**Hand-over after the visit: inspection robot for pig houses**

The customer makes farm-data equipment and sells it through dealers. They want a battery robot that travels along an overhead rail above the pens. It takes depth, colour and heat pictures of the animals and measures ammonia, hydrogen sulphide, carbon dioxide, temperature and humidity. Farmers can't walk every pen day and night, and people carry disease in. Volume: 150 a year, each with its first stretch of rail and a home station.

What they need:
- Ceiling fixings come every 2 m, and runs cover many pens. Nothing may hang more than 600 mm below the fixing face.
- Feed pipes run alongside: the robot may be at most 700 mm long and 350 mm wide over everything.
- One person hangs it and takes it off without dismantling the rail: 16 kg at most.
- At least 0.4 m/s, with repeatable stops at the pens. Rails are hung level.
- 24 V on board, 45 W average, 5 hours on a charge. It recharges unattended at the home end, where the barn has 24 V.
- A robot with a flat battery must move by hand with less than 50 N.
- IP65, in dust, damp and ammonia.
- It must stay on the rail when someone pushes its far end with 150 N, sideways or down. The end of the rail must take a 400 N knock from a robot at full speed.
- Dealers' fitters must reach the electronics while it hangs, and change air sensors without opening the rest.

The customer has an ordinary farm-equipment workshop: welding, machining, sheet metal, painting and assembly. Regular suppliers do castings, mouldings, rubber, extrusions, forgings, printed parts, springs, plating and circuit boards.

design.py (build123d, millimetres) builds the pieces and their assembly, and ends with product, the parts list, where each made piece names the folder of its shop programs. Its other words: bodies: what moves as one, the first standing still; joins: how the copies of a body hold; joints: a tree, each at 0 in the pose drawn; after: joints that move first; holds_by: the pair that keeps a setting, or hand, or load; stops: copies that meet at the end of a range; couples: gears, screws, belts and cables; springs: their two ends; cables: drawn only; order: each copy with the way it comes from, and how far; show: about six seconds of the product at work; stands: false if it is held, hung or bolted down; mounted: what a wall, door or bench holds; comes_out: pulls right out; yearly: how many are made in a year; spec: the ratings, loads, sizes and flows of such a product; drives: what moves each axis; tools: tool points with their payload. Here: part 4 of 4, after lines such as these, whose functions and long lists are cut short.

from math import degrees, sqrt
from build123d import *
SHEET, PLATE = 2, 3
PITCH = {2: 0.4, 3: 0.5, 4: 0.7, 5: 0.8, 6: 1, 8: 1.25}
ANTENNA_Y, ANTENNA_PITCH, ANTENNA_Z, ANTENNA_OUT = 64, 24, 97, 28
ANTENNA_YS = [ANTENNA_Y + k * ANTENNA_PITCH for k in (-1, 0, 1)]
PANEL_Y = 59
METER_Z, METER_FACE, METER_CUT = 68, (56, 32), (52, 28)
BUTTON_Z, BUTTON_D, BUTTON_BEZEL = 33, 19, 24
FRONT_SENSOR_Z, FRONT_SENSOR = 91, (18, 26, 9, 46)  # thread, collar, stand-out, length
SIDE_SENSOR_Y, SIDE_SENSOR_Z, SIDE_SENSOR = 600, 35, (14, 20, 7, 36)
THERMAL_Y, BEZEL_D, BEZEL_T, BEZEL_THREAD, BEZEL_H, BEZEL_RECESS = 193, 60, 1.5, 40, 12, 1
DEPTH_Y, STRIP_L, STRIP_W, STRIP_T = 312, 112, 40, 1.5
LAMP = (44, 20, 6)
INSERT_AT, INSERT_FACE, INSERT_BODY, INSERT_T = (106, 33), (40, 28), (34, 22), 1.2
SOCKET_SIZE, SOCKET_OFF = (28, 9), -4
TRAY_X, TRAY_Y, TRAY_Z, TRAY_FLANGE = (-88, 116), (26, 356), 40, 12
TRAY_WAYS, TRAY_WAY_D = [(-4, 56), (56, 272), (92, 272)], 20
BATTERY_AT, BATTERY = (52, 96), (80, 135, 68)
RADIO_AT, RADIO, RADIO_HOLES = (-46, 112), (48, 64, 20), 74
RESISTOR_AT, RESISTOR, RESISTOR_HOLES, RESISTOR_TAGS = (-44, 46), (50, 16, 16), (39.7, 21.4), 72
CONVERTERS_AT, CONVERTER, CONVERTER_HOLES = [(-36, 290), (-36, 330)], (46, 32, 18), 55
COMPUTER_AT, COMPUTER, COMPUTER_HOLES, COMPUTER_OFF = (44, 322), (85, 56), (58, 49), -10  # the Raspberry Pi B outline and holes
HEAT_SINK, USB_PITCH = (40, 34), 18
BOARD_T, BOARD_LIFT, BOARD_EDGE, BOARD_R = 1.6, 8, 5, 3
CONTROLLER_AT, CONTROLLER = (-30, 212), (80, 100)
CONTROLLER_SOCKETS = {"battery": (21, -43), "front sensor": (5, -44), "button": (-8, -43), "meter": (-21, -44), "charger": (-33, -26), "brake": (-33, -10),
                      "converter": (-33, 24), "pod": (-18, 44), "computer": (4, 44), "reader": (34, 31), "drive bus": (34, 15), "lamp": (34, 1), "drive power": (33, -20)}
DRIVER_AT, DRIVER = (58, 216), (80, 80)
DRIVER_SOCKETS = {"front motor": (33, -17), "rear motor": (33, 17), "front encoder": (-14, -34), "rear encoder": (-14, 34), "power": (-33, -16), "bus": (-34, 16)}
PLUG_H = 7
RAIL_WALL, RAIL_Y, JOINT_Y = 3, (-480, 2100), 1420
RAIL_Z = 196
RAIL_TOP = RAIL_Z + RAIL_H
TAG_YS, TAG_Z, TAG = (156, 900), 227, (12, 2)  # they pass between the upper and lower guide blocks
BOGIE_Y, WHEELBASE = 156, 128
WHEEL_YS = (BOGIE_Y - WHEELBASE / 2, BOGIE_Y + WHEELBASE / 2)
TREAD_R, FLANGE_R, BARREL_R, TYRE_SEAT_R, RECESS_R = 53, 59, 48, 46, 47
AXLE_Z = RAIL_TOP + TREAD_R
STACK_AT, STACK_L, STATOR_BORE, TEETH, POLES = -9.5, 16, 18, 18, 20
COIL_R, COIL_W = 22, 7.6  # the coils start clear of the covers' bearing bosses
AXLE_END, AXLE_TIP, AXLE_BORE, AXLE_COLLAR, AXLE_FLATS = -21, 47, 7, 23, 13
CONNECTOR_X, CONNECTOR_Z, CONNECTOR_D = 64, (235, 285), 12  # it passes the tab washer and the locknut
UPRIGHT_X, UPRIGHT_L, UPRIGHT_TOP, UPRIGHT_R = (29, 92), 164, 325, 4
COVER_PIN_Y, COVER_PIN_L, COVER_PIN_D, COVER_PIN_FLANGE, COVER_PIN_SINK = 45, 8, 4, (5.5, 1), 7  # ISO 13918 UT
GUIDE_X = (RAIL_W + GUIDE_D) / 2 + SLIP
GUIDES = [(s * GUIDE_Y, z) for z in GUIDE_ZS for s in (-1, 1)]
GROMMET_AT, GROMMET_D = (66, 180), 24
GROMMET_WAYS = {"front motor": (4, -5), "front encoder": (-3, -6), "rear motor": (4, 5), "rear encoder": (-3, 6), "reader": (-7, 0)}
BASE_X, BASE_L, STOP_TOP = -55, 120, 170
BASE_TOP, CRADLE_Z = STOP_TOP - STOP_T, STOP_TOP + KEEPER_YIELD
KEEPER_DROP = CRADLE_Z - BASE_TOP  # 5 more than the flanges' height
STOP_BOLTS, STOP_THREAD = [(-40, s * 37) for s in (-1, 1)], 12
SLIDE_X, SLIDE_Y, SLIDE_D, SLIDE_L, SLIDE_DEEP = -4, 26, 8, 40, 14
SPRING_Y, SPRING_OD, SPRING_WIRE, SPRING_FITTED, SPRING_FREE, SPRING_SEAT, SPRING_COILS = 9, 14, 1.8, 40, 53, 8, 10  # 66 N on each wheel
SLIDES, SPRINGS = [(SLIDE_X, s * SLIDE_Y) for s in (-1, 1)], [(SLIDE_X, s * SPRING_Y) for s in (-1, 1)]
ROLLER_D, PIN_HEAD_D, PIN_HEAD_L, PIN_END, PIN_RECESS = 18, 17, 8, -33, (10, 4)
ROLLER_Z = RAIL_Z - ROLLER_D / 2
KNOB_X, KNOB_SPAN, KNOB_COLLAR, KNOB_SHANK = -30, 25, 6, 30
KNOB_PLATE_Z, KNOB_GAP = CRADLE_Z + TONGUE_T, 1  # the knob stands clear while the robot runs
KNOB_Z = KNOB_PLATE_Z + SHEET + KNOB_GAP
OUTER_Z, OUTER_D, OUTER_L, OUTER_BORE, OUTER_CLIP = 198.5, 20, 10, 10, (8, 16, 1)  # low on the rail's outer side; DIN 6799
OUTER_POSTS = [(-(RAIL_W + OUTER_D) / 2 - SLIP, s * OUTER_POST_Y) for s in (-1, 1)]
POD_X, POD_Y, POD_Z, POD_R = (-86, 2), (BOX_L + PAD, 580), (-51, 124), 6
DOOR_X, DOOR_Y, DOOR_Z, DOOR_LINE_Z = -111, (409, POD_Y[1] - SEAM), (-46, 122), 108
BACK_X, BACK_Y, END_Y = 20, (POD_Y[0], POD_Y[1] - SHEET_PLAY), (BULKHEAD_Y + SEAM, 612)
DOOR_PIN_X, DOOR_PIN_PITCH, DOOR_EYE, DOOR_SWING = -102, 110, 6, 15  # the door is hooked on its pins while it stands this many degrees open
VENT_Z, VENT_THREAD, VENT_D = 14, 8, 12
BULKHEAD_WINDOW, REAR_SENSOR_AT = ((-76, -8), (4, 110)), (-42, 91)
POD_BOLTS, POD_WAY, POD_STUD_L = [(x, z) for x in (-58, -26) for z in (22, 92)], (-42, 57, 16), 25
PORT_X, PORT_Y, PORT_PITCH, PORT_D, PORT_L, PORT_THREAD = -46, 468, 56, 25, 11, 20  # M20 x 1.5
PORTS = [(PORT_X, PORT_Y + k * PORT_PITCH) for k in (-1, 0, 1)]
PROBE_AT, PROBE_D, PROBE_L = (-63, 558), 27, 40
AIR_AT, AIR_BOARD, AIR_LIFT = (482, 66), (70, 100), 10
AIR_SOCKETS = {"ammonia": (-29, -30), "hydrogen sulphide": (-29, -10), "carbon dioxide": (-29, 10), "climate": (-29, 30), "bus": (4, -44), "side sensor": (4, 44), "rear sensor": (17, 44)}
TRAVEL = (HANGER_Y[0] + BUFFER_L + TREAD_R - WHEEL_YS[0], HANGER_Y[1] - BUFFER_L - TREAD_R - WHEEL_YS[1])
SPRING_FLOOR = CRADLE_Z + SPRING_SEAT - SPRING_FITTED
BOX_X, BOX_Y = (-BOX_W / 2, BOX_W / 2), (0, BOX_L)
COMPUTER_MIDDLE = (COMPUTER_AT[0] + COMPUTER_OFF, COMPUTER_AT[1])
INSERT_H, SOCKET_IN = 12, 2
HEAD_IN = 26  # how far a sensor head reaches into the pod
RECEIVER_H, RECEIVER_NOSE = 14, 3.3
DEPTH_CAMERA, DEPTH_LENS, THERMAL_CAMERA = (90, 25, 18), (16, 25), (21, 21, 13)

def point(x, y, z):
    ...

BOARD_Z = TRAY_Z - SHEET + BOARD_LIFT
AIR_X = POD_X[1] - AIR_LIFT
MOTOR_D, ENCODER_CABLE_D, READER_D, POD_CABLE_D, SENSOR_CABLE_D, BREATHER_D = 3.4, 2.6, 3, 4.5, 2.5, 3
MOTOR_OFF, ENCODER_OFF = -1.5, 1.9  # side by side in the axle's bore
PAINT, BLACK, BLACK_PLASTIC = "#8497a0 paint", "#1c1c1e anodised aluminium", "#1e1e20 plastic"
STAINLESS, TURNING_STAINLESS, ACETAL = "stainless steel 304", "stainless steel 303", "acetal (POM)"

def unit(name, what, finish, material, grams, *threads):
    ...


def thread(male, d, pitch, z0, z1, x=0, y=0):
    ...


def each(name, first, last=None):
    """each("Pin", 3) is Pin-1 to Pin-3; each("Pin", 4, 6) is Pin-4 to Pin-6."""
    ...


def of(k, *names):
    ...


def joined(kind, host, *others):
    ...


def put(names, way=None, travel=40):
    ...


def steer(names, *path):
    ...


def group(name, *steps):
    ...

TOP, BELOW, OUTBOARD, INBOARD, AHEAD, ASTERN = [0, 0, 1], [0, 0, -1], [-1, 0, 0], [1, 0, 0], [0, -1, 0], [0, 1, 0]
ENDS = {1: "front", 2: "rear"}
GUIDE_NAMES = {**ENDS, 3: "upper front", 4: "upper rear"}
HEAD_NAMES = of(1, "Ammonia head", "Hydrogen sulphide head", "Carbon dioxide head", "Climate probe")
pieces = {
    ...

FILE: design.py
    **unit("Head nut", "gland lock nut M20x1.5", BLACK_PLASTIC, "PA6", 1, thread(False, PORT_THREAD, 1.5, 0, 5)),
    **unit("Vent", "membrane vent M8", "#8a9094 stainless steel", STAINLESS, 4, thread(True, VENT_THREAD, PITCH[8], -8, 0)),
}


def wheel_body(k):
    return [*of(k, "Hub", "Tyre", "Rotor", "Outer cover", "Inner cover", "Outer O-ring", "Inner O-ring", "Lip seal", "Hub cap", "Magnet bush", "Encoder magnet",
                "Bearing outer ring", "Floating bearing outer ring"), *each("Face screw", 6 * k - 5, 6 * k), *each("Cover screw", 6 * k - 5, 6 * k)]


def wheel_joins(k):
    hub, outer, inner, axle, cap, bush = of(k, "Hub", "Outer cover", "Inner cover", "Axle", "Hub cap", "Magnet bush")
    return [[f"Tyre-{k}", hub, "overmould"], [f"Rotor-{k}", hub, "glue"], [bush, cap, "glue"], [f"Encoder magnet-{k}", bush, "glue"], *joined("glue", axle, *of(k, "Stator", "Axle potting")),
            # the bearings and the cap go in with retaining compound too
            *joined("press", outer, f"Floating bearing outer ring-{k}", cap), *joined("press", inner, *of(k, "Bearing outer ring", "Lip seal"))]


def wheel_steps(k):
    return group(
        f"wheel {k}", put(f"Hub-{k}"),
        {"put": [f"Tyre-{k}"], "in_place": "poured"},  # cast on the hub, then turned true
        put(f"Rotor-{k}", OUTBOARD),
        group(f"axle {k}", put(f"Axle-{k}"), put(f"Stator key-{k}", ASTERN, 10), put(of(k, "Stator", "Winding"), INBOARD, 65), put(f"Encoder board-{k}", OUTBOARD, 15),
              put(each("Encoder screw", 2 * k - 1, 2 * k), OUTBOARD, 20), {"put": [f"Axle potting-{k}"], "in_place": "poured"}),
        put(f"@axle {k}", OUTBOARD, 80),
        group(f"inner cover {k}", put(f"Inner cover-{k}"), put(f"Inner O-ring-{k}", OUTBOARD, 10), put(of(k, "Bearing outer ring", "Bearing inner ring"), OUTBOARD, 15), put(f"Lip seal-{k}", INBOARD, 10)),
        put(f"@inner cover {k}", INBOARD), put(each("Cover screw", 6 * k - 5, 6 * k), INBOARD, 15),
        group(f"cap {k}", put(f"Hub cap-{k}"), put(f"Magnet bush-{k}", INBOARD, 10), put(f"Encoder magnet-{k}", INBOARD, 10)),
        group(f"outer cover {k}", put(f"Outer cover-{k}"), put(f"Outer O-ring-{k}", INBOARD, 10), put(of(k, "Floating bearing outer ring", "Floating bearing inner ring"), INBOARD, 15),
              put(f"@cap {k}", OUTBOARD, 10)),
        put(f"@outer cover {k}", OUTBOARD, 20), put(each("Face screw", 6 * k - 5, 6 * k), OUTBOARD, 20), put(f"Axle spacer-{k}", INBOARD, 30))


def keeper_roller_steps(k):
    outer, inner = [of(n, "Roller bearing outer ring", "Roller bearing inner ring") for n in (2 * k - 1, 2 * k)]
    return [group(f"keeper roller {k}", put(f"Keeper roller-{k}"), put(outer, OUTBOARD, 10), put(inner, INBOARD, 10)),
            group(f"pin {k}", put(f"Roller pin-{k}"), put(f"@keeper roller {k}", INBOARD, 60), put(f"Roller shim-{k}", INBOARD, 15)), put(f"@pin {k}", OUTBOARD, 15)]


bogie_steps = group(
    "bogie", put("Keeper base-1"), put(each("Foot dowel", 2), INBOARD, 12), put(each("Slide pin", 2), TOP, 20), put(each("Keeper spring", 2), TOP, 25),
    group("keeper", put("Cradle-1"), put(each("Slide bush", 2), TOP, 20), put("Knob plate-1", TOP, 20), put(each("Knob plate screw", 2), TOP, 20),
          put("Roller beam-1", INBOARD, 10), put(each("Beam screw", 2), INBOARD, 20), *keeper_roller_steps(1), *keeper_roller_steps(2)),
    put("@keeper", TOP), put("Knob-1", TOP), put("Upright plate-1", INBOARD, 15), put(each("Foot screw", 4), INBOARD, 25),
    put("Tag reader-1", OUTBOARD, 10), put(each("Reader screw", 2), OUTBOARD, 20),
    *[group(f"guide {k}", put(f"Guide block-{k}"), put(f"Guide roller-{k}", OUTBOARD, 15), put(f"Guide pin-{k}", TOP, 30)) for k in GUIDE_NAMES],
    *[put(f"@guide {k}", OUTBOARD, 10) for k in GUIDE_NAMES], put(each("Guide block screw", 8), INBOARD, 20),
    group("keeper stop", put("Keeper stop-1"), put(each("Outer post", 2), TOP, 15), put(each("Outer roller", 2), TOP, 20), put(each("Outer clip", 2), OUTBOARD, 15)),
    put("@keeper stop", OUTBOARD, 90), put(each("Stop bolt", 2), TOP, 25),
    wheel_steps(1), put("@wheel 1", OUTBOARD), wheel_steps(2), put("@wheel 2", OUTBOARD),
    put(each("Tab washer", 2), INBOARD, 15), put(each("Tab screw", 2), INBOARD, 15), put(each("Axle locknut", 2), INBOARD, 15), put(each("Wheel connector", 2), INBOARD, 15),
    group("lid", put("Lid plate-1"), put(each("Lid spacer", 4), BELOW, 10), put("Front skirt-1", BELOW, 10), put("Rear skirt-1", BELOW, 10), put("Rim-2", BELOW, 15),
          put(each("Hinge bar", 3, 4), OUTBOARD, 25), put("Stay bar-2", AHEAD, 25), put("Lid gasket-1", BELOW, 15), put("Lid grommet-1", TOP, 10)),
    put(each("Base O-ring", 4), BELOW, 10), put("@lid", BELOW, 20), put("Lid stiffener-1", BELOW, 25), put(each("Base bolt", 4), BELOW, 25),
    group("upright cover", put("Upright cover-1"), put(each("Cover bar", 2), OUTBOARD, 25), put("Upright top-1", TOP, 10), put(each("Cover pin", 2), BELOW, 10)),
    steer("@upright cover", [0, 0, 10], [70, 0, 0]), put(each("Upright screw", 2), OUTBOARD, 20))

# The standoffs are clinched into the flat back frame, before it is welded.
pod_steps = group(
    "pod", put("Pod sleeve-1"), put("Pod roof-1", TOP, 10),
    group("door frame", put("Door frame-1"), put("Door collar-1", OUTBOARD, 10), put("Door collar-2", OUTBOARD, 10), put(each("Door standoff", 2), OUTBOARD, 10)), put("@door frame", OUTBOARD, 10),
    group("back frame", put("Back frame-1"), put(each("Back standoff", 4), OUTBOARD, 25), put(each("Air board standoff", 4), INBOARD, 15)), put("@back frame", INBOARD, 15),
    group("bulkhead", put("Bulkhead-1"), put(each("Door pin", 2), AHEAD, 10), put(each("End boss", 4), ASTERN, 10)), put("@bulkhead", ASTERN, 15),
    steer("Pod backing-1", [0, 70, 0], [-120, 0, 0]), put("Air board-1", OUTBOARD, 110), put(each("Board screw", 9, 12), OUTBOARD, 15),
    put(each("Head O-ring", 4), BELOW, 10), put(HEAD_NAMES, BELOW, 30),
    *[steer(f"Head nut-{k + 1}", [0, 0, 32], [0, 490 - y, 0], [-100, 0, 0]) for k, (x, y) in enumerate(PORTS + [PROBE_AT])],
    group("back cover", put("Back plate-1"), put("Back band-1", OUTBOARD, 10), put("Back band-2", OUTBOARD, 10), put("Back rim-1", OUTBOARD, 10), put("Back gasket-1", OUTBOARD, 10)),
    put("@back cover", INBOARD, 20), put(each("Pod washer", 3, 6), INBOARD, 10), put(each("Pod screw", 3, 6), INBOARD, 15))

hang_pod_steps = [
    group("backing", put("Box backing-1"), put(each("Pod stud", 4), AHEAD, 30)), steer("@backing", [0, -35, 0], [0, 0, 130]),
    put("Pod gasket-1", ASTERN, 25), put(each("Pod ring", 4), ASTERN, 25), pod_steps, put("@pod", ASTERN, 25),
    put(each("Pod nut washer", 4), ASTERN, 230), put(each("Pod nut", 4), ASTERN, 230), steer("Pod grommet-1", [0, -25, 0], [0, 0, 100]),
    group("end cap", put("End plate-1"), put("Sensor band-1", AHEAD, 10), put("End band-1", AHEAD, 10), put("End rim-1", AHEAD, 10),
          put(each("End post", 2), INBOARD, 20), put(each("Pod washer", 7, 8), OUTBOARD, 10), put(each("End cap screw", 2), OUTBOARD, 15),
          put(each("End post", 3, 4), OUTBOARD, 20), put(each("Pod washer", 9, 10), INBOARD, 10), put(each("End cap screw", 3, 4), INBOARD, 15),
          put(of(1, "Side sensor", "Side sensor lens"), OUTBOARD), put("Side sensor nut-1", INBOARD, 32), put("Side sensor collar-1", OUTBOARD, 12),
          put("Vent-1", OUTBOARD, 18), put("Vent nut-1", INBOARD, 16),
          put(of(1, "Rear sensor", "Rear sensor lens"), ASTERN), put("Rear sensor collar-1", ASTERN, 12), put("Rear sensor nut-1", AHEAD, 32), put("End gasket-1", AHEAD, 10)),
    put("@end cap", ASTERN, 35), put(each("Pod washer", 11, 14), ASTERN, 10), put(each("Draw screw", 4), ASTERN, 30),
    group("door", put("Door plate-1"), put("Door band-1", INBOARD, 10), put("Hinge band-1", INBOARD, 10), put("Door gasket-1", INBOARD, 25)),
    {**steer("@door", [0, -COVER_PIN_L - 1, 0], [-40, 0, 0]), "turn": {"at": point(DOOR_PIN_X - COVER_PIN_D / 2, DOOR_Y[1] - SHEET, 0), "axis": BELOW, "angle": DOOR_SWING}},
    put(each("Pod washer", 2), OUTBOARD, 10), put(each("Pod screw", 2), OUTBOARD, 15)]

tray_steps = group(
    "tray", put("Tray-1"), put(each("Board standoff", 8) + each("Computer standoff", 4), BELOW, 12), put(each("Module nut", 8) + each("Strap nut", 4), BELOW, 10), put(each("Tray grommet", 3), TOP, 10),
    group("driver", put("Driver board-1"), put(each("Bridge", 2), TOP, 10), put("Bridge heat sink-1", TOP, 10), put(each("Heat sink screw", 2), BELOW, 12)), put("@driver", TOP, 10),
    put("Gap pad-1", TOP, 10), put(of(1, "Controller board", "Computer"), TOP, 10), put(each("Board screw", 8) + each("Computer screw", 4), TOP, 12),
    put(of(1, "Radio", "Converter 5 V", "Converter 12 V", "Brake resistor"), TOP, 10), put(each("Module screw", 8), TOP, 12), put("Battery pad-1", TOP, 10))

robot_steps = group(
    "robot", put("Floor-1"), put(each("Tray boss", 6) + each("Bracket boss", 4), TOP, 10), put("Front wall-1", TOP, 10), put("Rear wall-1", TOP, 10), put("Rim-1", TOP, 10),
    *[put(f"Corner post-{k + 1}", [round(-s / sqrt(2), 4), round(t / sqrt(2), 4), 0]) for k, (s, t) in enumerate(((-1, 1), (1, 1), (-1, -1), (1, -1)))],
    put(each("Floor screw", 4), BELOW, 15), put(each("Wall washer", 2), AHEAD, 10), put(each("Wall screw", 2), AHEAD, 15), put(each("Wall washer", 3, 4), OUTBOARD, 10),
    put(each("Wall screw", 3, 4), OUTBOARD, 15), put(each("Hinge bar", 2), OUTBOARD, 25), put("Stay bar-1", AHEAD, 25),
    put("Window strip-1", BELOW, 10), put(each("Large window", 2) + each("Small window", 2), BELOW, 10), put("Corner insert-1", BELOW, 15), steer("Service socket-1", [0, 0, 15], [-30, 20, 0], [0, 0, 120]),
    group("bezel", put("Thermal bezel-1"), put("Germanium window-1", TOP, 15)), put("@bezel", BELOW, 15), put("Bezel nut-1", TOP, 15),
    put("Lamp-1", TOP, 130), put("Charging receiver-1", TOP, 130), put("Charger gasket-1", BELOW, 10), put(each("Charger ring", 6), BELOW, 10), put("Charger plate-1", BELOW, 10),
    put(each("Charger washer", 6), BELOW, 10), put(each("Charger screw", 6), BELOW, 15),
    group("cameras", put("Camera bracket-1"), put(of(1, "Depth camera", "Thermal camera"), BELOW, 10), put(each("Camera screw", 4), TOP, 10)), put("@cameras", TOP, 130), put(each("Bracket screw", 4), TOP, 12),
    *hang_pod_steps,
    steer(each("Antenna jack", 3), [25, 0, 0], [0, 0, 60]), put(each("Antenna nut", 3), OUTBOARD, 12), put("Battery meter-1", OUTBOARD, 22),
    put(of(1, "Button", "Button cap"), OUTBOARD, 35), steer("Button nut-1", [32, 0, 0], [0, 0, 110]),
    put(of(1, "Front sensor", "Front sensor lens"), AHEAD), put("Front sensor collar-1", AHEAD, 12), steer("Front sensor nut-1", [0, 40, 0], [0, 0, 60]),
    tray_steps, put("@tray", TOP, 110), put(each("Tray screw", 6), TOP, 12), put("Battery-1", TOP, 100), put("Battery strap-1", TOP, 100), put(each("Strap screw", 4), TOP, 12),
    bogie_steps, put("@bogie", TOP), put(each("Lid washer", 4), TOP, 10), put(each("Lid screw", 4), TOP, 45),
    *[put(of(k, "Lid leaf", "Tub leaf"), INBOARD, 10) for k in ENDS], put(each("Hinge screw", 8), INBOARD, 15), put(of(1, "Stay cylinder", "Stay rod"), ASTERN, 15),
    put(each("Long antenna", 2) + ["Short antenna-1"], OUTBOARD, 12))


def listed(step):
    """Every copy that a step puts."""
    return [name for inner in step["steps"] for name in listed(inner)] if "group" in step else [name for name in step["put"] if name[0] != "@"]


moving = {
    **{f"{end} wheel": wheel_body(k) for k, end in ENDS.items()},
    "keeper": ["Cradle-1", "Roller beam-1", "Knob plate-1", *each("Knob plate screw", 2), *each("Slide bush", 2), *each("Beam screw", 2), *each("Roller pin", 2), *each("Roller shim", 2),
               *each("Roller bearing inner ring", 4)],
    **{f"{end} keeper roller": [f"Keeper roller-{k}", *each("Roller bearing outer ring", 2 * k - 1, 2 * k)] for k, end in ENDS.items()},
    **{f"{name} guide roller": [f"Guide roller-{k}"] for k, name in GUIDE_NAMES.items()},
    "keeper stop": ["Keeper stop-1", *each("Outer post", 2), *each("Outer clip", 2)], "knob": ["Knob-1"],
    **{f"{end} outer roller": [f"Outer roller-{k}"] for k, end in ENDS.items()},
    **{f"{end} stop bolt": [f"Stop bolt-{k}"] for k, end in ENDS.items()},
}
carriage = [name for name in listed(robot_steps) if not any(name in body for body in moving.values())]

STATION = TAG_YS[1] - BOGIE_Y  # it halts at this tag to inspect a pen
# To hang the robot or lift it off, the two stop bolts and the keeper stop come out, and the knob is screwed down.
KNOB_IN, KNOB_OUT = -360 * (KEEPER_DROP + KNOB_GAP) / PITCH[5], 360 * KNOB_SHANK / PITCH[5]
BOLT_OUT, STOP_OUT = 360 * 20 / PITCH[6], UPRIGHT_X[0] - BASE_X
UNBOLTED = {f"{end} stop bolt": BOLT_OUT for end in ENDS.values()}


def lead(d, finish, *route):
    """A cable along straight runs between corners, each bent at a little over three diameters."""
    spots = [Vector(point(*p)) for p in route]
    ways = [(b - a).normalized() for a, b in zip(spots, spots[1:])]
    through = [(spots[0], ways[0])]
    for corner, before, after in zip(spots[1:], ways, ways[1:]):
        cut = 3.3 * d * (after - before).length / (after + before).length
        through += [(corner - before * cut, before), (corner + after * cut, after)]
    through.append((spots[-1], ways[-1]))
    return {"d": d, "finish": finish, "through": [["carriage", [round(v, 2) for v in p], [round(v, 4) for v in way]] for p, way in through]}


PLUG_Z = BOARD_Z + BOARD_T + PLUG_H
AIR_PLUG_X = AIR_X - BOARD_T - PLUG_H


def controller(socket, z=PLUG_Z):
    return CONTROLLER_AT[0] + CONTROLLER_SOCKETS[socket][0], CONTROLLER_AT[1] + CONTROLLER_SOCKETS[socket][1], z


def driver(socket, z=PLUG_Z):
    return DRIVER_AT[0] + DRIVER_SOCKETS[socket][0], DRIVER_AT[1] + DRIVER_SOCKETS[socket][1], z


def air(socket, x=AIR_PLUG_X):
    return x, AIR_AT[0] + AIR_SOCKETS[socket][1], AIR_AT[1] + AIR_SOCKETS[socket][0]


def through_lid(way, z):
    return GROMMET_AT[0] + GROMMET_WAYS[way][0], GROMMET_AT[1] + GROMMET_WAYS[way][1], z


LID_LOOPS = {"front motor": (96, 111), "rear motor": (80, 119), "front encoder": (40, 111), "rear encoder": (58, 119), "reader": (48, 103)}  # x of the turn, height
LOOP_Y, LOOP_DROP = 290, 26


def service_loop(way, plug):
    """From the lid's grommet to a plug, with slack for the tub to swing open."""
    x, z = LID_LOOPS[way]
    return [through_lid(way, z), (x, LOOP_Y, z), (x, LOOP_Y, z - LOOP_DROP), (*plug[:2], z - LOOP_DROP), plug]


def down_upright(way, y):
    """From a wheel's connector, through the lid's grommet, to the driver board."""
    return [(CONNECTOR_X, y, CONNECTOR_Z[0]), (CONNECTOR_X, y, CONNECTOR_Z[0] - 15), through_lid(way, RAIL_Z - 30), *service_loop(way, driver(way))]


def wheel_leads(k):
    """The motor's and the encoder's cable, each in two lengths that meet at the wheel's connector."""
    y, end, lead_x = WHEEL_YS[k - 1], ENDS[k], STACK_AT + STACK_L + 2.5
    motor_y, encoder_y = y + MOTOR_OFF, y + ENCODER_OFF
    return [lead(MOTOR_D, DARK, (lead_x, y - COIL_R + 1, AXLE_Z), (lead_x, motor_y, AXLE_Z), (CONNECTOR_X, motor_y, AXLE_Z), (CONNECTOR_X, motor_y, CONNECTOR_Z[1])),
            lead(ENCODER_CABLE_D, GREY, (AXLE_END, encoder_y, AXLE_Z), (CONNECTOR_X, encoder_y, AXLE_Z), (CONNECTOR_X, encoder_y, CONNECTOR_Z[1])),
            lead(MOTOR_D, DARK, *down_upright(f"{end} motor", motor_y)), lead(ENCODER_CABLE_D, GREY, *down_upright(f"{end} encoder", encoder_y))]


def head_lead(socket, x, y):
    _, plug_y, plug_z = air(socket)
    return lead(SENSOR_CABLE_D, "grey plastic", (x, y, POD_Z[0] + HEAD_IN), (x, y, POD_Z[0] + HEAD_IN + 10), (PORT_X, plug_y, plug_z - 16), air(socket, PORT_X), air(socket))


def coax(k):
    y, end_y, top = ANTENNA_YS[k], RADIO_AT[1] + 20 * (k - 1), TRAY_Z + RADIO[2]
    x = RADIO_AT[0] - RADIO[0] / 2 + 8
    return lead(1.8, "#b08850 plastic", (BOX_X[0] + 12, y, ANTENNA_Z), (BOX_X[0] + 26, y, ANTENNA_Z), (x, end_y, ANTENNA_Z), (x, end_y, top))


def meter_wire(finish, side):
    x, y, _ = controller("meter")
    z = METER_Z + 2 + side
    return lead(1.6, finish, (BOX_X[0] + 18, PANEL_Y + 16 - side, z), (-100, PANEL_Y + 16 - side, z), (x + side, y, z), (x + side, y, PLUG_Z))


def brake_wire(side):
    """From a tag of the brake resistor, round the radio, to its plug."""
    tag_x, tag_y, z = RESISTOR_AT[0] + side * (RESISTOR_TAGS / 2 - 1), RESISTOR_AT[1], TRAY_Z + RADIO[2] + 4
    x, y, _ = controller("brake")
    lane, y = x - 15 + 2 * side, y - 2 * side
    return lead(1.6, RED, (tag_x, tag_y, TRAY_Z + RESISTOR[2] / 2), (tag_x, tag_y, z), (lane, tag_y + 20, z), (lane, y, z), (x, y, z), (x, y, PLUG_Z))


RED, GREY, DARK = "red plastic", "grey plastic", "black rubber"
BATTERY_LEAD = (BATTERY_AT[0] - BATTERY[0] / 2, BATTERY_AT[1] + 36, TRAY_Z + 48)
C5, C12, CONVERTER_TOP = CONVERTERS_AT[0], CONVERTERS_AT[1], TRAY_Z + CONVERTER[2]
COMPUTER_POWER = (COMPUTER_AT[0] - 31, COMPUTER_AT[1] - COMPUTER[1] / 2 - 1, BOARD_Z + 3.4)
COMPUTER_SERIAL = (COMPUTER_MIDDLE[0] - 16, COMPUTER_AT[1] + COMPUTER_HOLES[1] / 2)
SENSOR_IN = SIDE_SENSOR[3] - SIDE_SENSOR[2] - 0.5  # how far a sensor reaches into the end cap
THERMAL_WAY, LAMP_WAY = [(TRAY_WAYS[1][0] + dx, TRAY_WAYS[1][1]) for dx in (3, -3)]


def to_socket(row, z, out, level_z):
    """Down from a level, and round into one of the sockets at the computer's end."""
    x, y = COMPUTER_AT[0] + COMPUTER[0] / 2 + 2, COMPUTER_AT[1] + row * USB_PITCH
    return [(x + out, y, level_z), (x + out, y, BOARD_Z + z), (x, y, BOARD_Z + z)]


def end_cap_loop(socket, x, z, low, rise_x):
    """From the bulkhead's window, down round a loop that lets the end cap come off, to the air board."""
    _, plug_y, _ = air(socket)
    return [(x, POD_Y[1] - 24, z), (x, POD_Y[1] - 24, low), (rise_x, plug_y, low), air(socket, rise_x), air(socket)]


# Supply rails
#   25.2 V (21 to 29.4), 10 A peak: battery -> controller, fuse F1 10 A. At the dock the charging receiver feeds it with 2 A through a diode; the transmitter takes the barn's 24 V at its socket.
#   Switched 24 V, 2 A: through fuse F2 3 A and the button -> the controller's logic and relay coils, the driver's logic and gate supply, 12 V converter, meter, lamp, front sensor, tag reader, pod.
#   Motor 24 V, 8 A peak: through relay K1 and the driver's shunt -> both bridges. The button, the watchdog or a flat battery drops K1, which cuts both drives
#     and puts the 3.9 ohm 50 W resistor on the tray across the bridges, so that the motors brake through their diodes: pushed at 1 m/s they give it 1.9 A and 13 W.
#     Before K1 closes, relay K2 charges the driver's 220 uF through the same resistor (7.5 A peak, 5 ms); the controller sees the voltage rise, which proves the resistor too.
#     The encoders go on counting unless the button is off.
#   12 V, 3 A: converter -> computer (its USB feeds the cameras) and the 5 V converter. 5 V, 3 A: converter -> radio.
# Loads and inputs
#   Front and rear motor: one 8 A three-phase bridge each, limited to 4 A, under a heat sink on the driver board, 3 x 0.5 mm2 through axle, wheel connector and lid.
#     A stall shows on shunt and encoder, and each winding has its thermal cut-out. The rail is level: there are no holding brakes, and no fans.
#   Front and rear encoder: the driver board's 3.3 V and three push-pull lines (A, B and the absolute angle as PWM) in a screened five-core cable.
#     It is wired pin for pin from board to board: 1 3.3 V, 2 ground, 3 A, 4 B, 5 angle.
#     The screen has its own pin in the wheel connector and is grounded at the driver, where each line has a surge diode and a filter.
#   Driver board, tag reader, air board: RS-485 from the controller, which has a serial line to the computer. Each bus socket of controller and driver has an SM712 TVS array.
#   Front sensor: controller input. Lamp: controller output. Side sensor, rear sensor and the four air heads: air board inputs.
# Each lead ends in a keyed plug (XT30, JST VH, XH, PH or SH, or a bought unit's own); the sockets stand upright along the boards' edges, under the lid and behind the pod's door.
cables = [
    *wheel_leads(1), *wheel_leads(2),
    lead(READER_D, GREY, (UPRIGHT_X[0], BOGIE_Y, TAG_Z), (52, BOGIE_Y, TAG_Z), (52, BOGIE_Y, RAIL_Z + 14), through_lid("reader", RAIL_Z - 26), *service_loop("reader", controller("reader"))),
    lead(5, RED, BATTERY_LEAD, (controller("battery")[0], BATTERY_LEAD[1], BATTERY_LEAD[2]), controller("battery", BATTERY_LEAD[2]), controller("battery")),
    lead(3, RED, controller("drive power"), controller("drive power", 72), driver("power", 72), driver("power")),
    lead(2.4, GREY, controller("drive bus"), controller("drive bus", 70), driver("bus", 70), driver("bus")),
    lead(3, GREY, (0, FRONT_SENSOR[3] - FRONT_SENSOR[2] - 0.5, FRONT_SENSOR_Z), (0, 50, FRONT_SENSOR_Z), (-25, 90, FRONT_SENSOR_Z), controller("front sensor", FRONT_SENSOR_Z), controller("front sensor")),
    lead(3, RED, (BOX_X[0] + 30, PANEL_Y, BUTTON_Z + 2), (-91, PANEL_Y, BUTTON_Z + 2), (-91, PANEL_Y, 78), controller("button", 78), controller("button")),
    meter_wire(DARK, -1), meter_wire(RED, 1), brake_wire(-1), brake_wire(1),
    lead(3, RED, (*TRAY_WAYS[0], PLATE + RECEIVER_H), (*TRAY_WAYS[0], 85), controller("charger", 85), controller("charger")),
    lead(3, RED, controller("converter"), controller("converter", 76), (C12[0] - 16, C12[1], 76), (C12[0] - 16, C12[1], CONVERTER_TOP)),
    lead(2.6, RED, (C12[0] + 16, C12[1] + 8, CONVERTER_TOP), (C12[0] + 16, C12[1] + 8, 80), (COMPUTER_POWER[0], 274, 80), (COMPUTER_POWER[0], 274, COMPUTER_POWER[2]), COMPUTER_POWER),
    lead(2.6, RED, (C12[0] + 16, C12[1] - 8, CONVERTER_TOP), (C12[0] + 16, C12[1] - 8, 72), (C5[0] + 16, C5[1], 72), (C5[0] + 16, C5[1], CONVERTER_TOP)),
    lead(2.6, RED, (C5[0], C5[1], CONVERTER_TOP), (C5[0], C5[1], 94), (RADIO_AT[0] + 4, RADIO_AT[1] + 24, 94), (RADIO_AT[0] + 4, RADIO_AT[1] + 24, TRAY_Z + RADIO[2])),
    lead(4, "#2456a6 plastic", (RADIO_AT[0] + 14, RADIO_AT[1] + 10, TRAY_Z + RADIO[2]), (RADIO_AT[0] + 14, RADIO_AT[1] + 10, 100), *to_socket(-1, 9, 26, 100)),
    lead(2.4, GREY, controller("computer"), controller("computer", 74), (*COMPUTER_SERIAL, 74), (*COMPUTER_SERIAL, BOARD_Z + 10)),
    lead(3, DARK, (DEPTH_CAMERA[0] / 2, DEPTH_Y, 18), (58, DEPTH_Y, 18), (TRAY_WAYS[2][0] - 3, TRAY_WAYS[2][1], 18), (TRAY_WAYS[2][0] - 3, TRAY_WAYS[2][1], 80),
         *to_socket(0, 13, 22, 80)),
    lead(3, DARK, (INSERT_AT[0], INSERT_AT[1] + SOCKET_OFF, INSERT_H + 2), (INSERT_AT[0], INSERT_AT[1] + SOCKET_OFF, 25), (80, 60, 25), (TRAY_WAYS[2][0] + 3, TRAY_WAYS[2][1], 25),
         (TRAY_WAYS[2][0] + 3, TRAY_WAYS[2][1], 84), *to_socket(1, 13, 22, 84)),
    lead(2.4, DARK, (THERMAL_CAMERA[0] / 2, THERMAL_Y, 22), (THERMAL_WAY[0], THERMAL_Y, 22), (*THERMAL_WAY, 22), (*THERMAL_WAY, 74), *to_socket(1, 5, 30, 74)),
    lead(2.4, RED, (0, DEPTH_Y - LAMP[1] / 2, 6), (0, 254, 6), (LAMP_WAY[0], 254, 6), (*LAMP_WAY, 6), (*LAMP_WAY, 68), (20, 262, 68), controller("lamp", 80), controller("lamp")),
    *[coax(k) for k in range(3)],
    lead(POD_CABLE_D, GREY, controller("pod"), controller("pod", 84), (POD_WAY[0], 335, 84), (POD_WAY[0], 362, POD_WAY[1]), (POD_WAY[0], 400, POD_WAY[1]), air("bus", POD_WAY[0]), air("bus")),
    *[head_lead(socket, *spot) for socket, spot in zip(AIR_SOCKETS, PORTS + [PROBE_AT])],
    lead(SENSOR_CABLE_D, GREY, (DOOR_X + SENSOR_IN, SIDE_SENSOR_Y, SIDE_SENSOR_Z), (-66, SIDE_SENSOR_Y, SIDE_SENSOR_Z), *end_cap_loop("side sensor", -66, SIDE_SENSOR_Z, 10, -30)),
    lead(SENSOR_CABLE_D, GREY, (REAR_SENSOR_AT[0], END_Y[1] - SENSOR_IN, REAR_SENSOR_AT[1]), *end_cap_loop("rear sensor", *REAR_SENSOR_AT, 50, -42)),
]

product = {
    "name": "Rail-mounted barn inspection robot",
    "yearly": 150,
    "pieces": pieces,
    "bodies": {"rail": ["Rail-1"], "carriage": carriage, **moving},
    # Steel screws and nuts without a nylon insert or patch are set with medium thread-locker; the floor screws' heads are bedded in sealant.
    "joins": [
        *wheel_joins(1), *wheel_joins(2), *joined("glue", "Rail-1", *each("Stop tag", 2)), ["Rail plug-1", "Rail-1", "press"], ["Rail plug-2", "End rail-1", "press"],
        *joined("press", "Keeper base-1", *each("Foot dowel", 2), *each("Slide pin", 2)), *[[*of(k, "Guide pin", "Guide block"), "glue"] for k in GUIDE_NAMES],
        *joined("press", "Cradle-1", *each("Slide bush", 2)), *joined("press", "Roller beam-1", *each("Roller pin", 2)), *joined("press", "Keeper stop-1", *each("Outer post", 2)),
        *[[f"Roller bearing outer ring-{n}", f"Keeper roller-{k}", "press"] for k in ENDS for n in (2 * k - 1, 2 * k)], *[[*of(k, "Outer clip", "Outer post"), "snap"] for k in ENDS],
        *joined("solder", "Driver board-1", *each("Bridge", 2)),
        # TIG seams, ground flush before powder coating; bosses, sleeves and pins are stud-welded
        *joined("weld", "Dock arm-1", *each("Dock rib", 2)),
        *joined("weld", "Upright cover-1", "Upright top-1", *each("Cover bar", 2)), *joined("weld", "Upright top-1", *each("Cover pin", 2)),
        *joined("weld", "Lid plate-1", "Front skirt-1", "Rear skirt-1", *each("Lid spacer", 4)), *joined("weld", "Rim-2", "Front skirt-1", "Rear skirt-1"), ["Front skirt-1", "Rear skirt-1", "weld"],
        *joined("weld", "Floor-1", "Front wall-1", "Rear wall-1", *each("Tray boss", 6), *each("Bracket boss", 4)), *joined("weld", "Rim-1", "Front wall-1", "Rear wall-1"), ["Front wall-1", "Rear wall-1", "weld"],
        *joined("weld", "Pod sleeve-1", *of(1, "Pod roof", "Door frame", "Back frame", "Bulkhead")), *joined("weld", "Pod roof-1", *of(1, "Door frame", "Back frame", "Bulkhead")),
        *joined("weld", "Bulkhead-1", *of(1, "Door frame", "Back frame"), *each("End boss", 4), *each("Door pin", 2)), *joined("weld", "Door frame-1", *each("Door collar", 2), *each("Door standoff", 2)),
        *joined("weld", "Door plate-1", "Door band-1", "Hinge band-1"), *joined("weld", "Back plate-1", *each("Back band", 2)), *joined("weld", "End plate-1", "Sensor band-1", "End band-1"),
        *joined("weld", "Back rim-1", *each("Back band", 2)), *joined("weld", "End rim-1", "Sensor band-1", "End band-1"),
        *[[*pair, "weld"] for pair in (each("Door collar", 2), of(1, "Door band", "Hinge band"), each("Back band", 2), of(1, "Sensor band", "End band"))],
        # self-clinching parts: the sheet flows into their undercut
        *joined("press", "Tray-1", *each("Board standoff", 8), *each("Computer standoff", 4), *each("Module nut", 8), *each("Strap nut", 4)),
        *joined("press", "Box backing-1", *each("Pod stud", 4)), *joined("press", "Back frame-1", *each("Back standoff", 4), *each("Air board standoff", 4)),
        # self-adhesive sponge and pad; epoxy under the backing plates and bars; adhesive sealant round what sits in the floor
        ["Lid gasket-1", "Rim-2", "glue"], ["Door gasket-1", "Door plate-1", "glue"], ["Back gasket-1", "Back rim-1", "glue"], ["End gasket-1", "End rim-1", "glue"],
        *joined("glue", "Tray-1", "Battery pad-1", "Gap pad-1"),
        *joined("glue", "Rear wall-1", "Box backing-1", *each("Hinge bar", 2), "Stay bar-1"), *joined("glue", "Rear skirt-1", *each("Hinge bar", 3, 4), "Stay bar-2"),
        ["Pod backing-1", "Pod sleeve-1", "glue"],
        *joined("glue", "Floor-1", "Window strip-1", "Thermal bezel-1", "Corner insert-1", "Lamp-1", *each("Large window", 2), *each("Small window", 2)),
        ["Service socket-1", "Corner insert-1", "glue"], ["Germanium window-1", "Thermal bezel-1", "glue"],
        ["Battery meter-1", "Front wall-1", "snap"],
    ],
    "joints": [
        {"name": "travel", "type": "slide", "on": "rail", "moves": "carriage", "at": point(0, BOGIE_Y, RAIL_TOP), "axis": ASTERN, "range": TRAVEL},
        *[{"name": f"{end} wheel", "type": "hinge", "on": "carriage", "moves": f"{end} wheel", "at": point(0, WHEEL_YS[k - 1], AXLE_Z), "axis": OUTBOARD} for k, end in ENDS.items()],
        # Off the rail the keeper rises 1 more, against the knob
        {"name": "keeper", "type": "slide", "on": "carriage", "moves": "keeper", "at": point(SLIDE_X, BOGIE_Y, CRADLE_Z), "axis": TOP, "range": [-KEEPER_DROP, 0],
         "after": {**UNBOLTED, "keeper stop": STOP_OUT}},
        {"name": "keeper stop", "type": "slide", "on": "carriage", "moves": "keeper stop", "at": point(0, BOGIE_Y, BASE_TOP), "axis": OUTBOARD, "range": [0, STOP_OUT], "comes_out": True,
         "after": UNBOLTED, "holds_by": ["Stop bolt-1", "Keeper stop-1"]},
        *[{"name": f"{end} stop bolt", "type": "screw", "on": "carriage", "moves": f"{end} stop bolt", "at": point(x, BOGIE_Y + y, STOP_TOP), "axis": TOP, "pitch": PITCH[6], "range": [0, BOLT_OUT],
           "comes_out": True, "holds_by": [f"Stop bolt-{k}", "Keeper stop-1"]} for (k, end), (x, y) in zip(ENDS.items(), STOP_BOLTS)],
        {"name": "knob", "type": "screw", "on": "carriage", "moves": "knob", "at": point(KNOB_X, BOGIE_Y, KNOB_Z), "axis": TOP, "pitch": PITCH[5], "range": [KNOB_IN, KNOB_OUT], "comes_out": True,
         "after": {**UNBOLTED, "keeper stop": STOP_OUT, "keeper": -KEEPER_DROP}},
        *[{"name": f"{end} keeper roller", "type": "hinge", "on": "keeper", "moves": f"{end} keeper roller", "at": point(0, WHEEL_YS[k - 1], ROLLER_Z), "axis": INBOARD} for k, end in ENDS.items()],
        *[{"name": f"{name} guide roller", "type": "hinge", "on": "carriage", "moves": f"{name} guide roller", "at": point(GUIDE_X, BOGIE_Y + y, z), "axis": TOP}
          for name, (y, z) in zip(GUIDE_NAMES.values(), GUIDES)],
        *[{"name": f"{end} outer roller", "type": "hinge", "on": "keeper stop", "moves": f"{end} outer roller", "at": point(x, BOGIE_Y + y, OUTER_Z + OUTER_L / 2), "axis": TOP}
          for end, (x, y) in zip(ENDS.values(), OUTER_POSTS)],
    ],
    "stops": [{"joint": "travel", "at": TRAVEL[0], "between": ["Tyre-1", "Buffer-1"]}, {"joint": "travel", "at": TRAVEL[1], "between": ["Tyre-2", "Buffer-2"]},
              {"joint": "keeper", "at": -KEEPER_DROP, "between": ["Cradle-1", "Keeper base-1"]}, {"joint": "keeper", "at": 0, "between": ["Keeper roller-1", "Rail-1"]}],
    "couples": [{"follows": f"{end} {joint}", "drive": "travel", "friction": True, "ratio": degrees(1 / r), "between": [f"{piece}-{k}", "Rail-1"]}
                for k, end in ENDS.items() for joint, piece, r in (("wheel", "Tyre", TREAD_R), ("keeper roller", "Keeper roller", ROLLER_D / 2))],
    "springs": [{"copy": f"Keeper spring-{k + 1}", "from": ["carriage", point(x, BOGIE_Y + y, SPRING_FLOOR)], "to": ["keeper", point(x, BOGIE_Y + y, SPRING_FLOOR + SPRING_FITTED)]}
                for k, (x, y) in enumerate(SPRINGS)],
    "drives": [{"joint": f"{end} wheel", "by": of(k, "Stator", "Rotor"), "rated": 1, "peak": 3, "speed": 540, "brake": False} for k, end in ENDS.items()],
    "tools": [{"on": "Depth camera-1", "at": point(0, DEPTH_Y, 0), "payload_kg": 0}],
    "cables": cables,
    "order": [put("Rail-1"), group("splice", put("Splice-1"), put(each("Jack screw", 4), BELOW, 20)), put("@splice", ASTERN, 90), put("End rail-1", ASTERN, 90),
              put("Side block-1", OUTBOARD, 10), put("Side hanger-1", OUTBOARD, 10), put(each("Splice bolt", 2), OUTBOARD, 70),
              put(each("Stop tag", 2), INBOARD, 10), robot_steps, put("@robot", AHEAD, 1150),
              put(each("Crush sleeve", 4), TOP, 60), put(each("Hanger", 2), TOP, 10), put(each("Hanger bolt", 4), TOP, 85),
              group("dock", put("Dock arm-1"), put("Dock rib-1", OUTBOARD, 15), put("Dock rib-2", INBOARD, 15),
                    group("pad", put("Charging transmitter-1"), put(each("Dock stud", 3), BELOW, 15), put(each("Dock nut", 3), BELOW, 30), put(each("Dock washer", 3), BELOW, 25)),
                    put("@pad", TOP, 25), put(each("Dock washer", 4, 6), BELOW, 20), put(each("Dock nut", 4, 6), BELOW, 20)),
              put("@dock", BELOW, 20),
              *[steer(each(name, 4), [0, 0, -40], [0, 40, 0], [50, 0, 0]) for name in ("Hanger washer", "Hanger nut")],
              put("Buffer-1", ASTERN, 20), put("Buffer-2", AHEAD, 20), put("Buffer nut-1", AHEAD, 15), put("Buffer nut-2", ASTERN, 15),
              put("Rail plug-1", AHEAD, 15), put("Rail plug-2", ASTERN, 15)],
    "show": [{"move": {"travel": STATION}, "seconds": 1.6}, {"light": True, "seconds": 0.6}, {"move": {"travel": JOINT_Y}, "seconds": 1.4}, {"move": {"travel": TRAVEL[0]}, "seconds": 3.8}],
    "stands": False,
    "mounted": [*each("Hanger", 2), "Side hanger-1"],
    "spec": {"grams": 19000, "volts": 24, "watts": 45, "ip": 65, "run_hours": 5,
             # a hand's push on the pod's far end, and the knock of the robot running into a buffer at full speed
             "loads": [{"on": "End plate-1", "newtons": 150, "way": INBOARD}, {"on": "End plate-1", "newtons": 150, "way": BELOW}, {"on": "Buffer-1", "newtons": 400, "way": AHEAD}]},
}
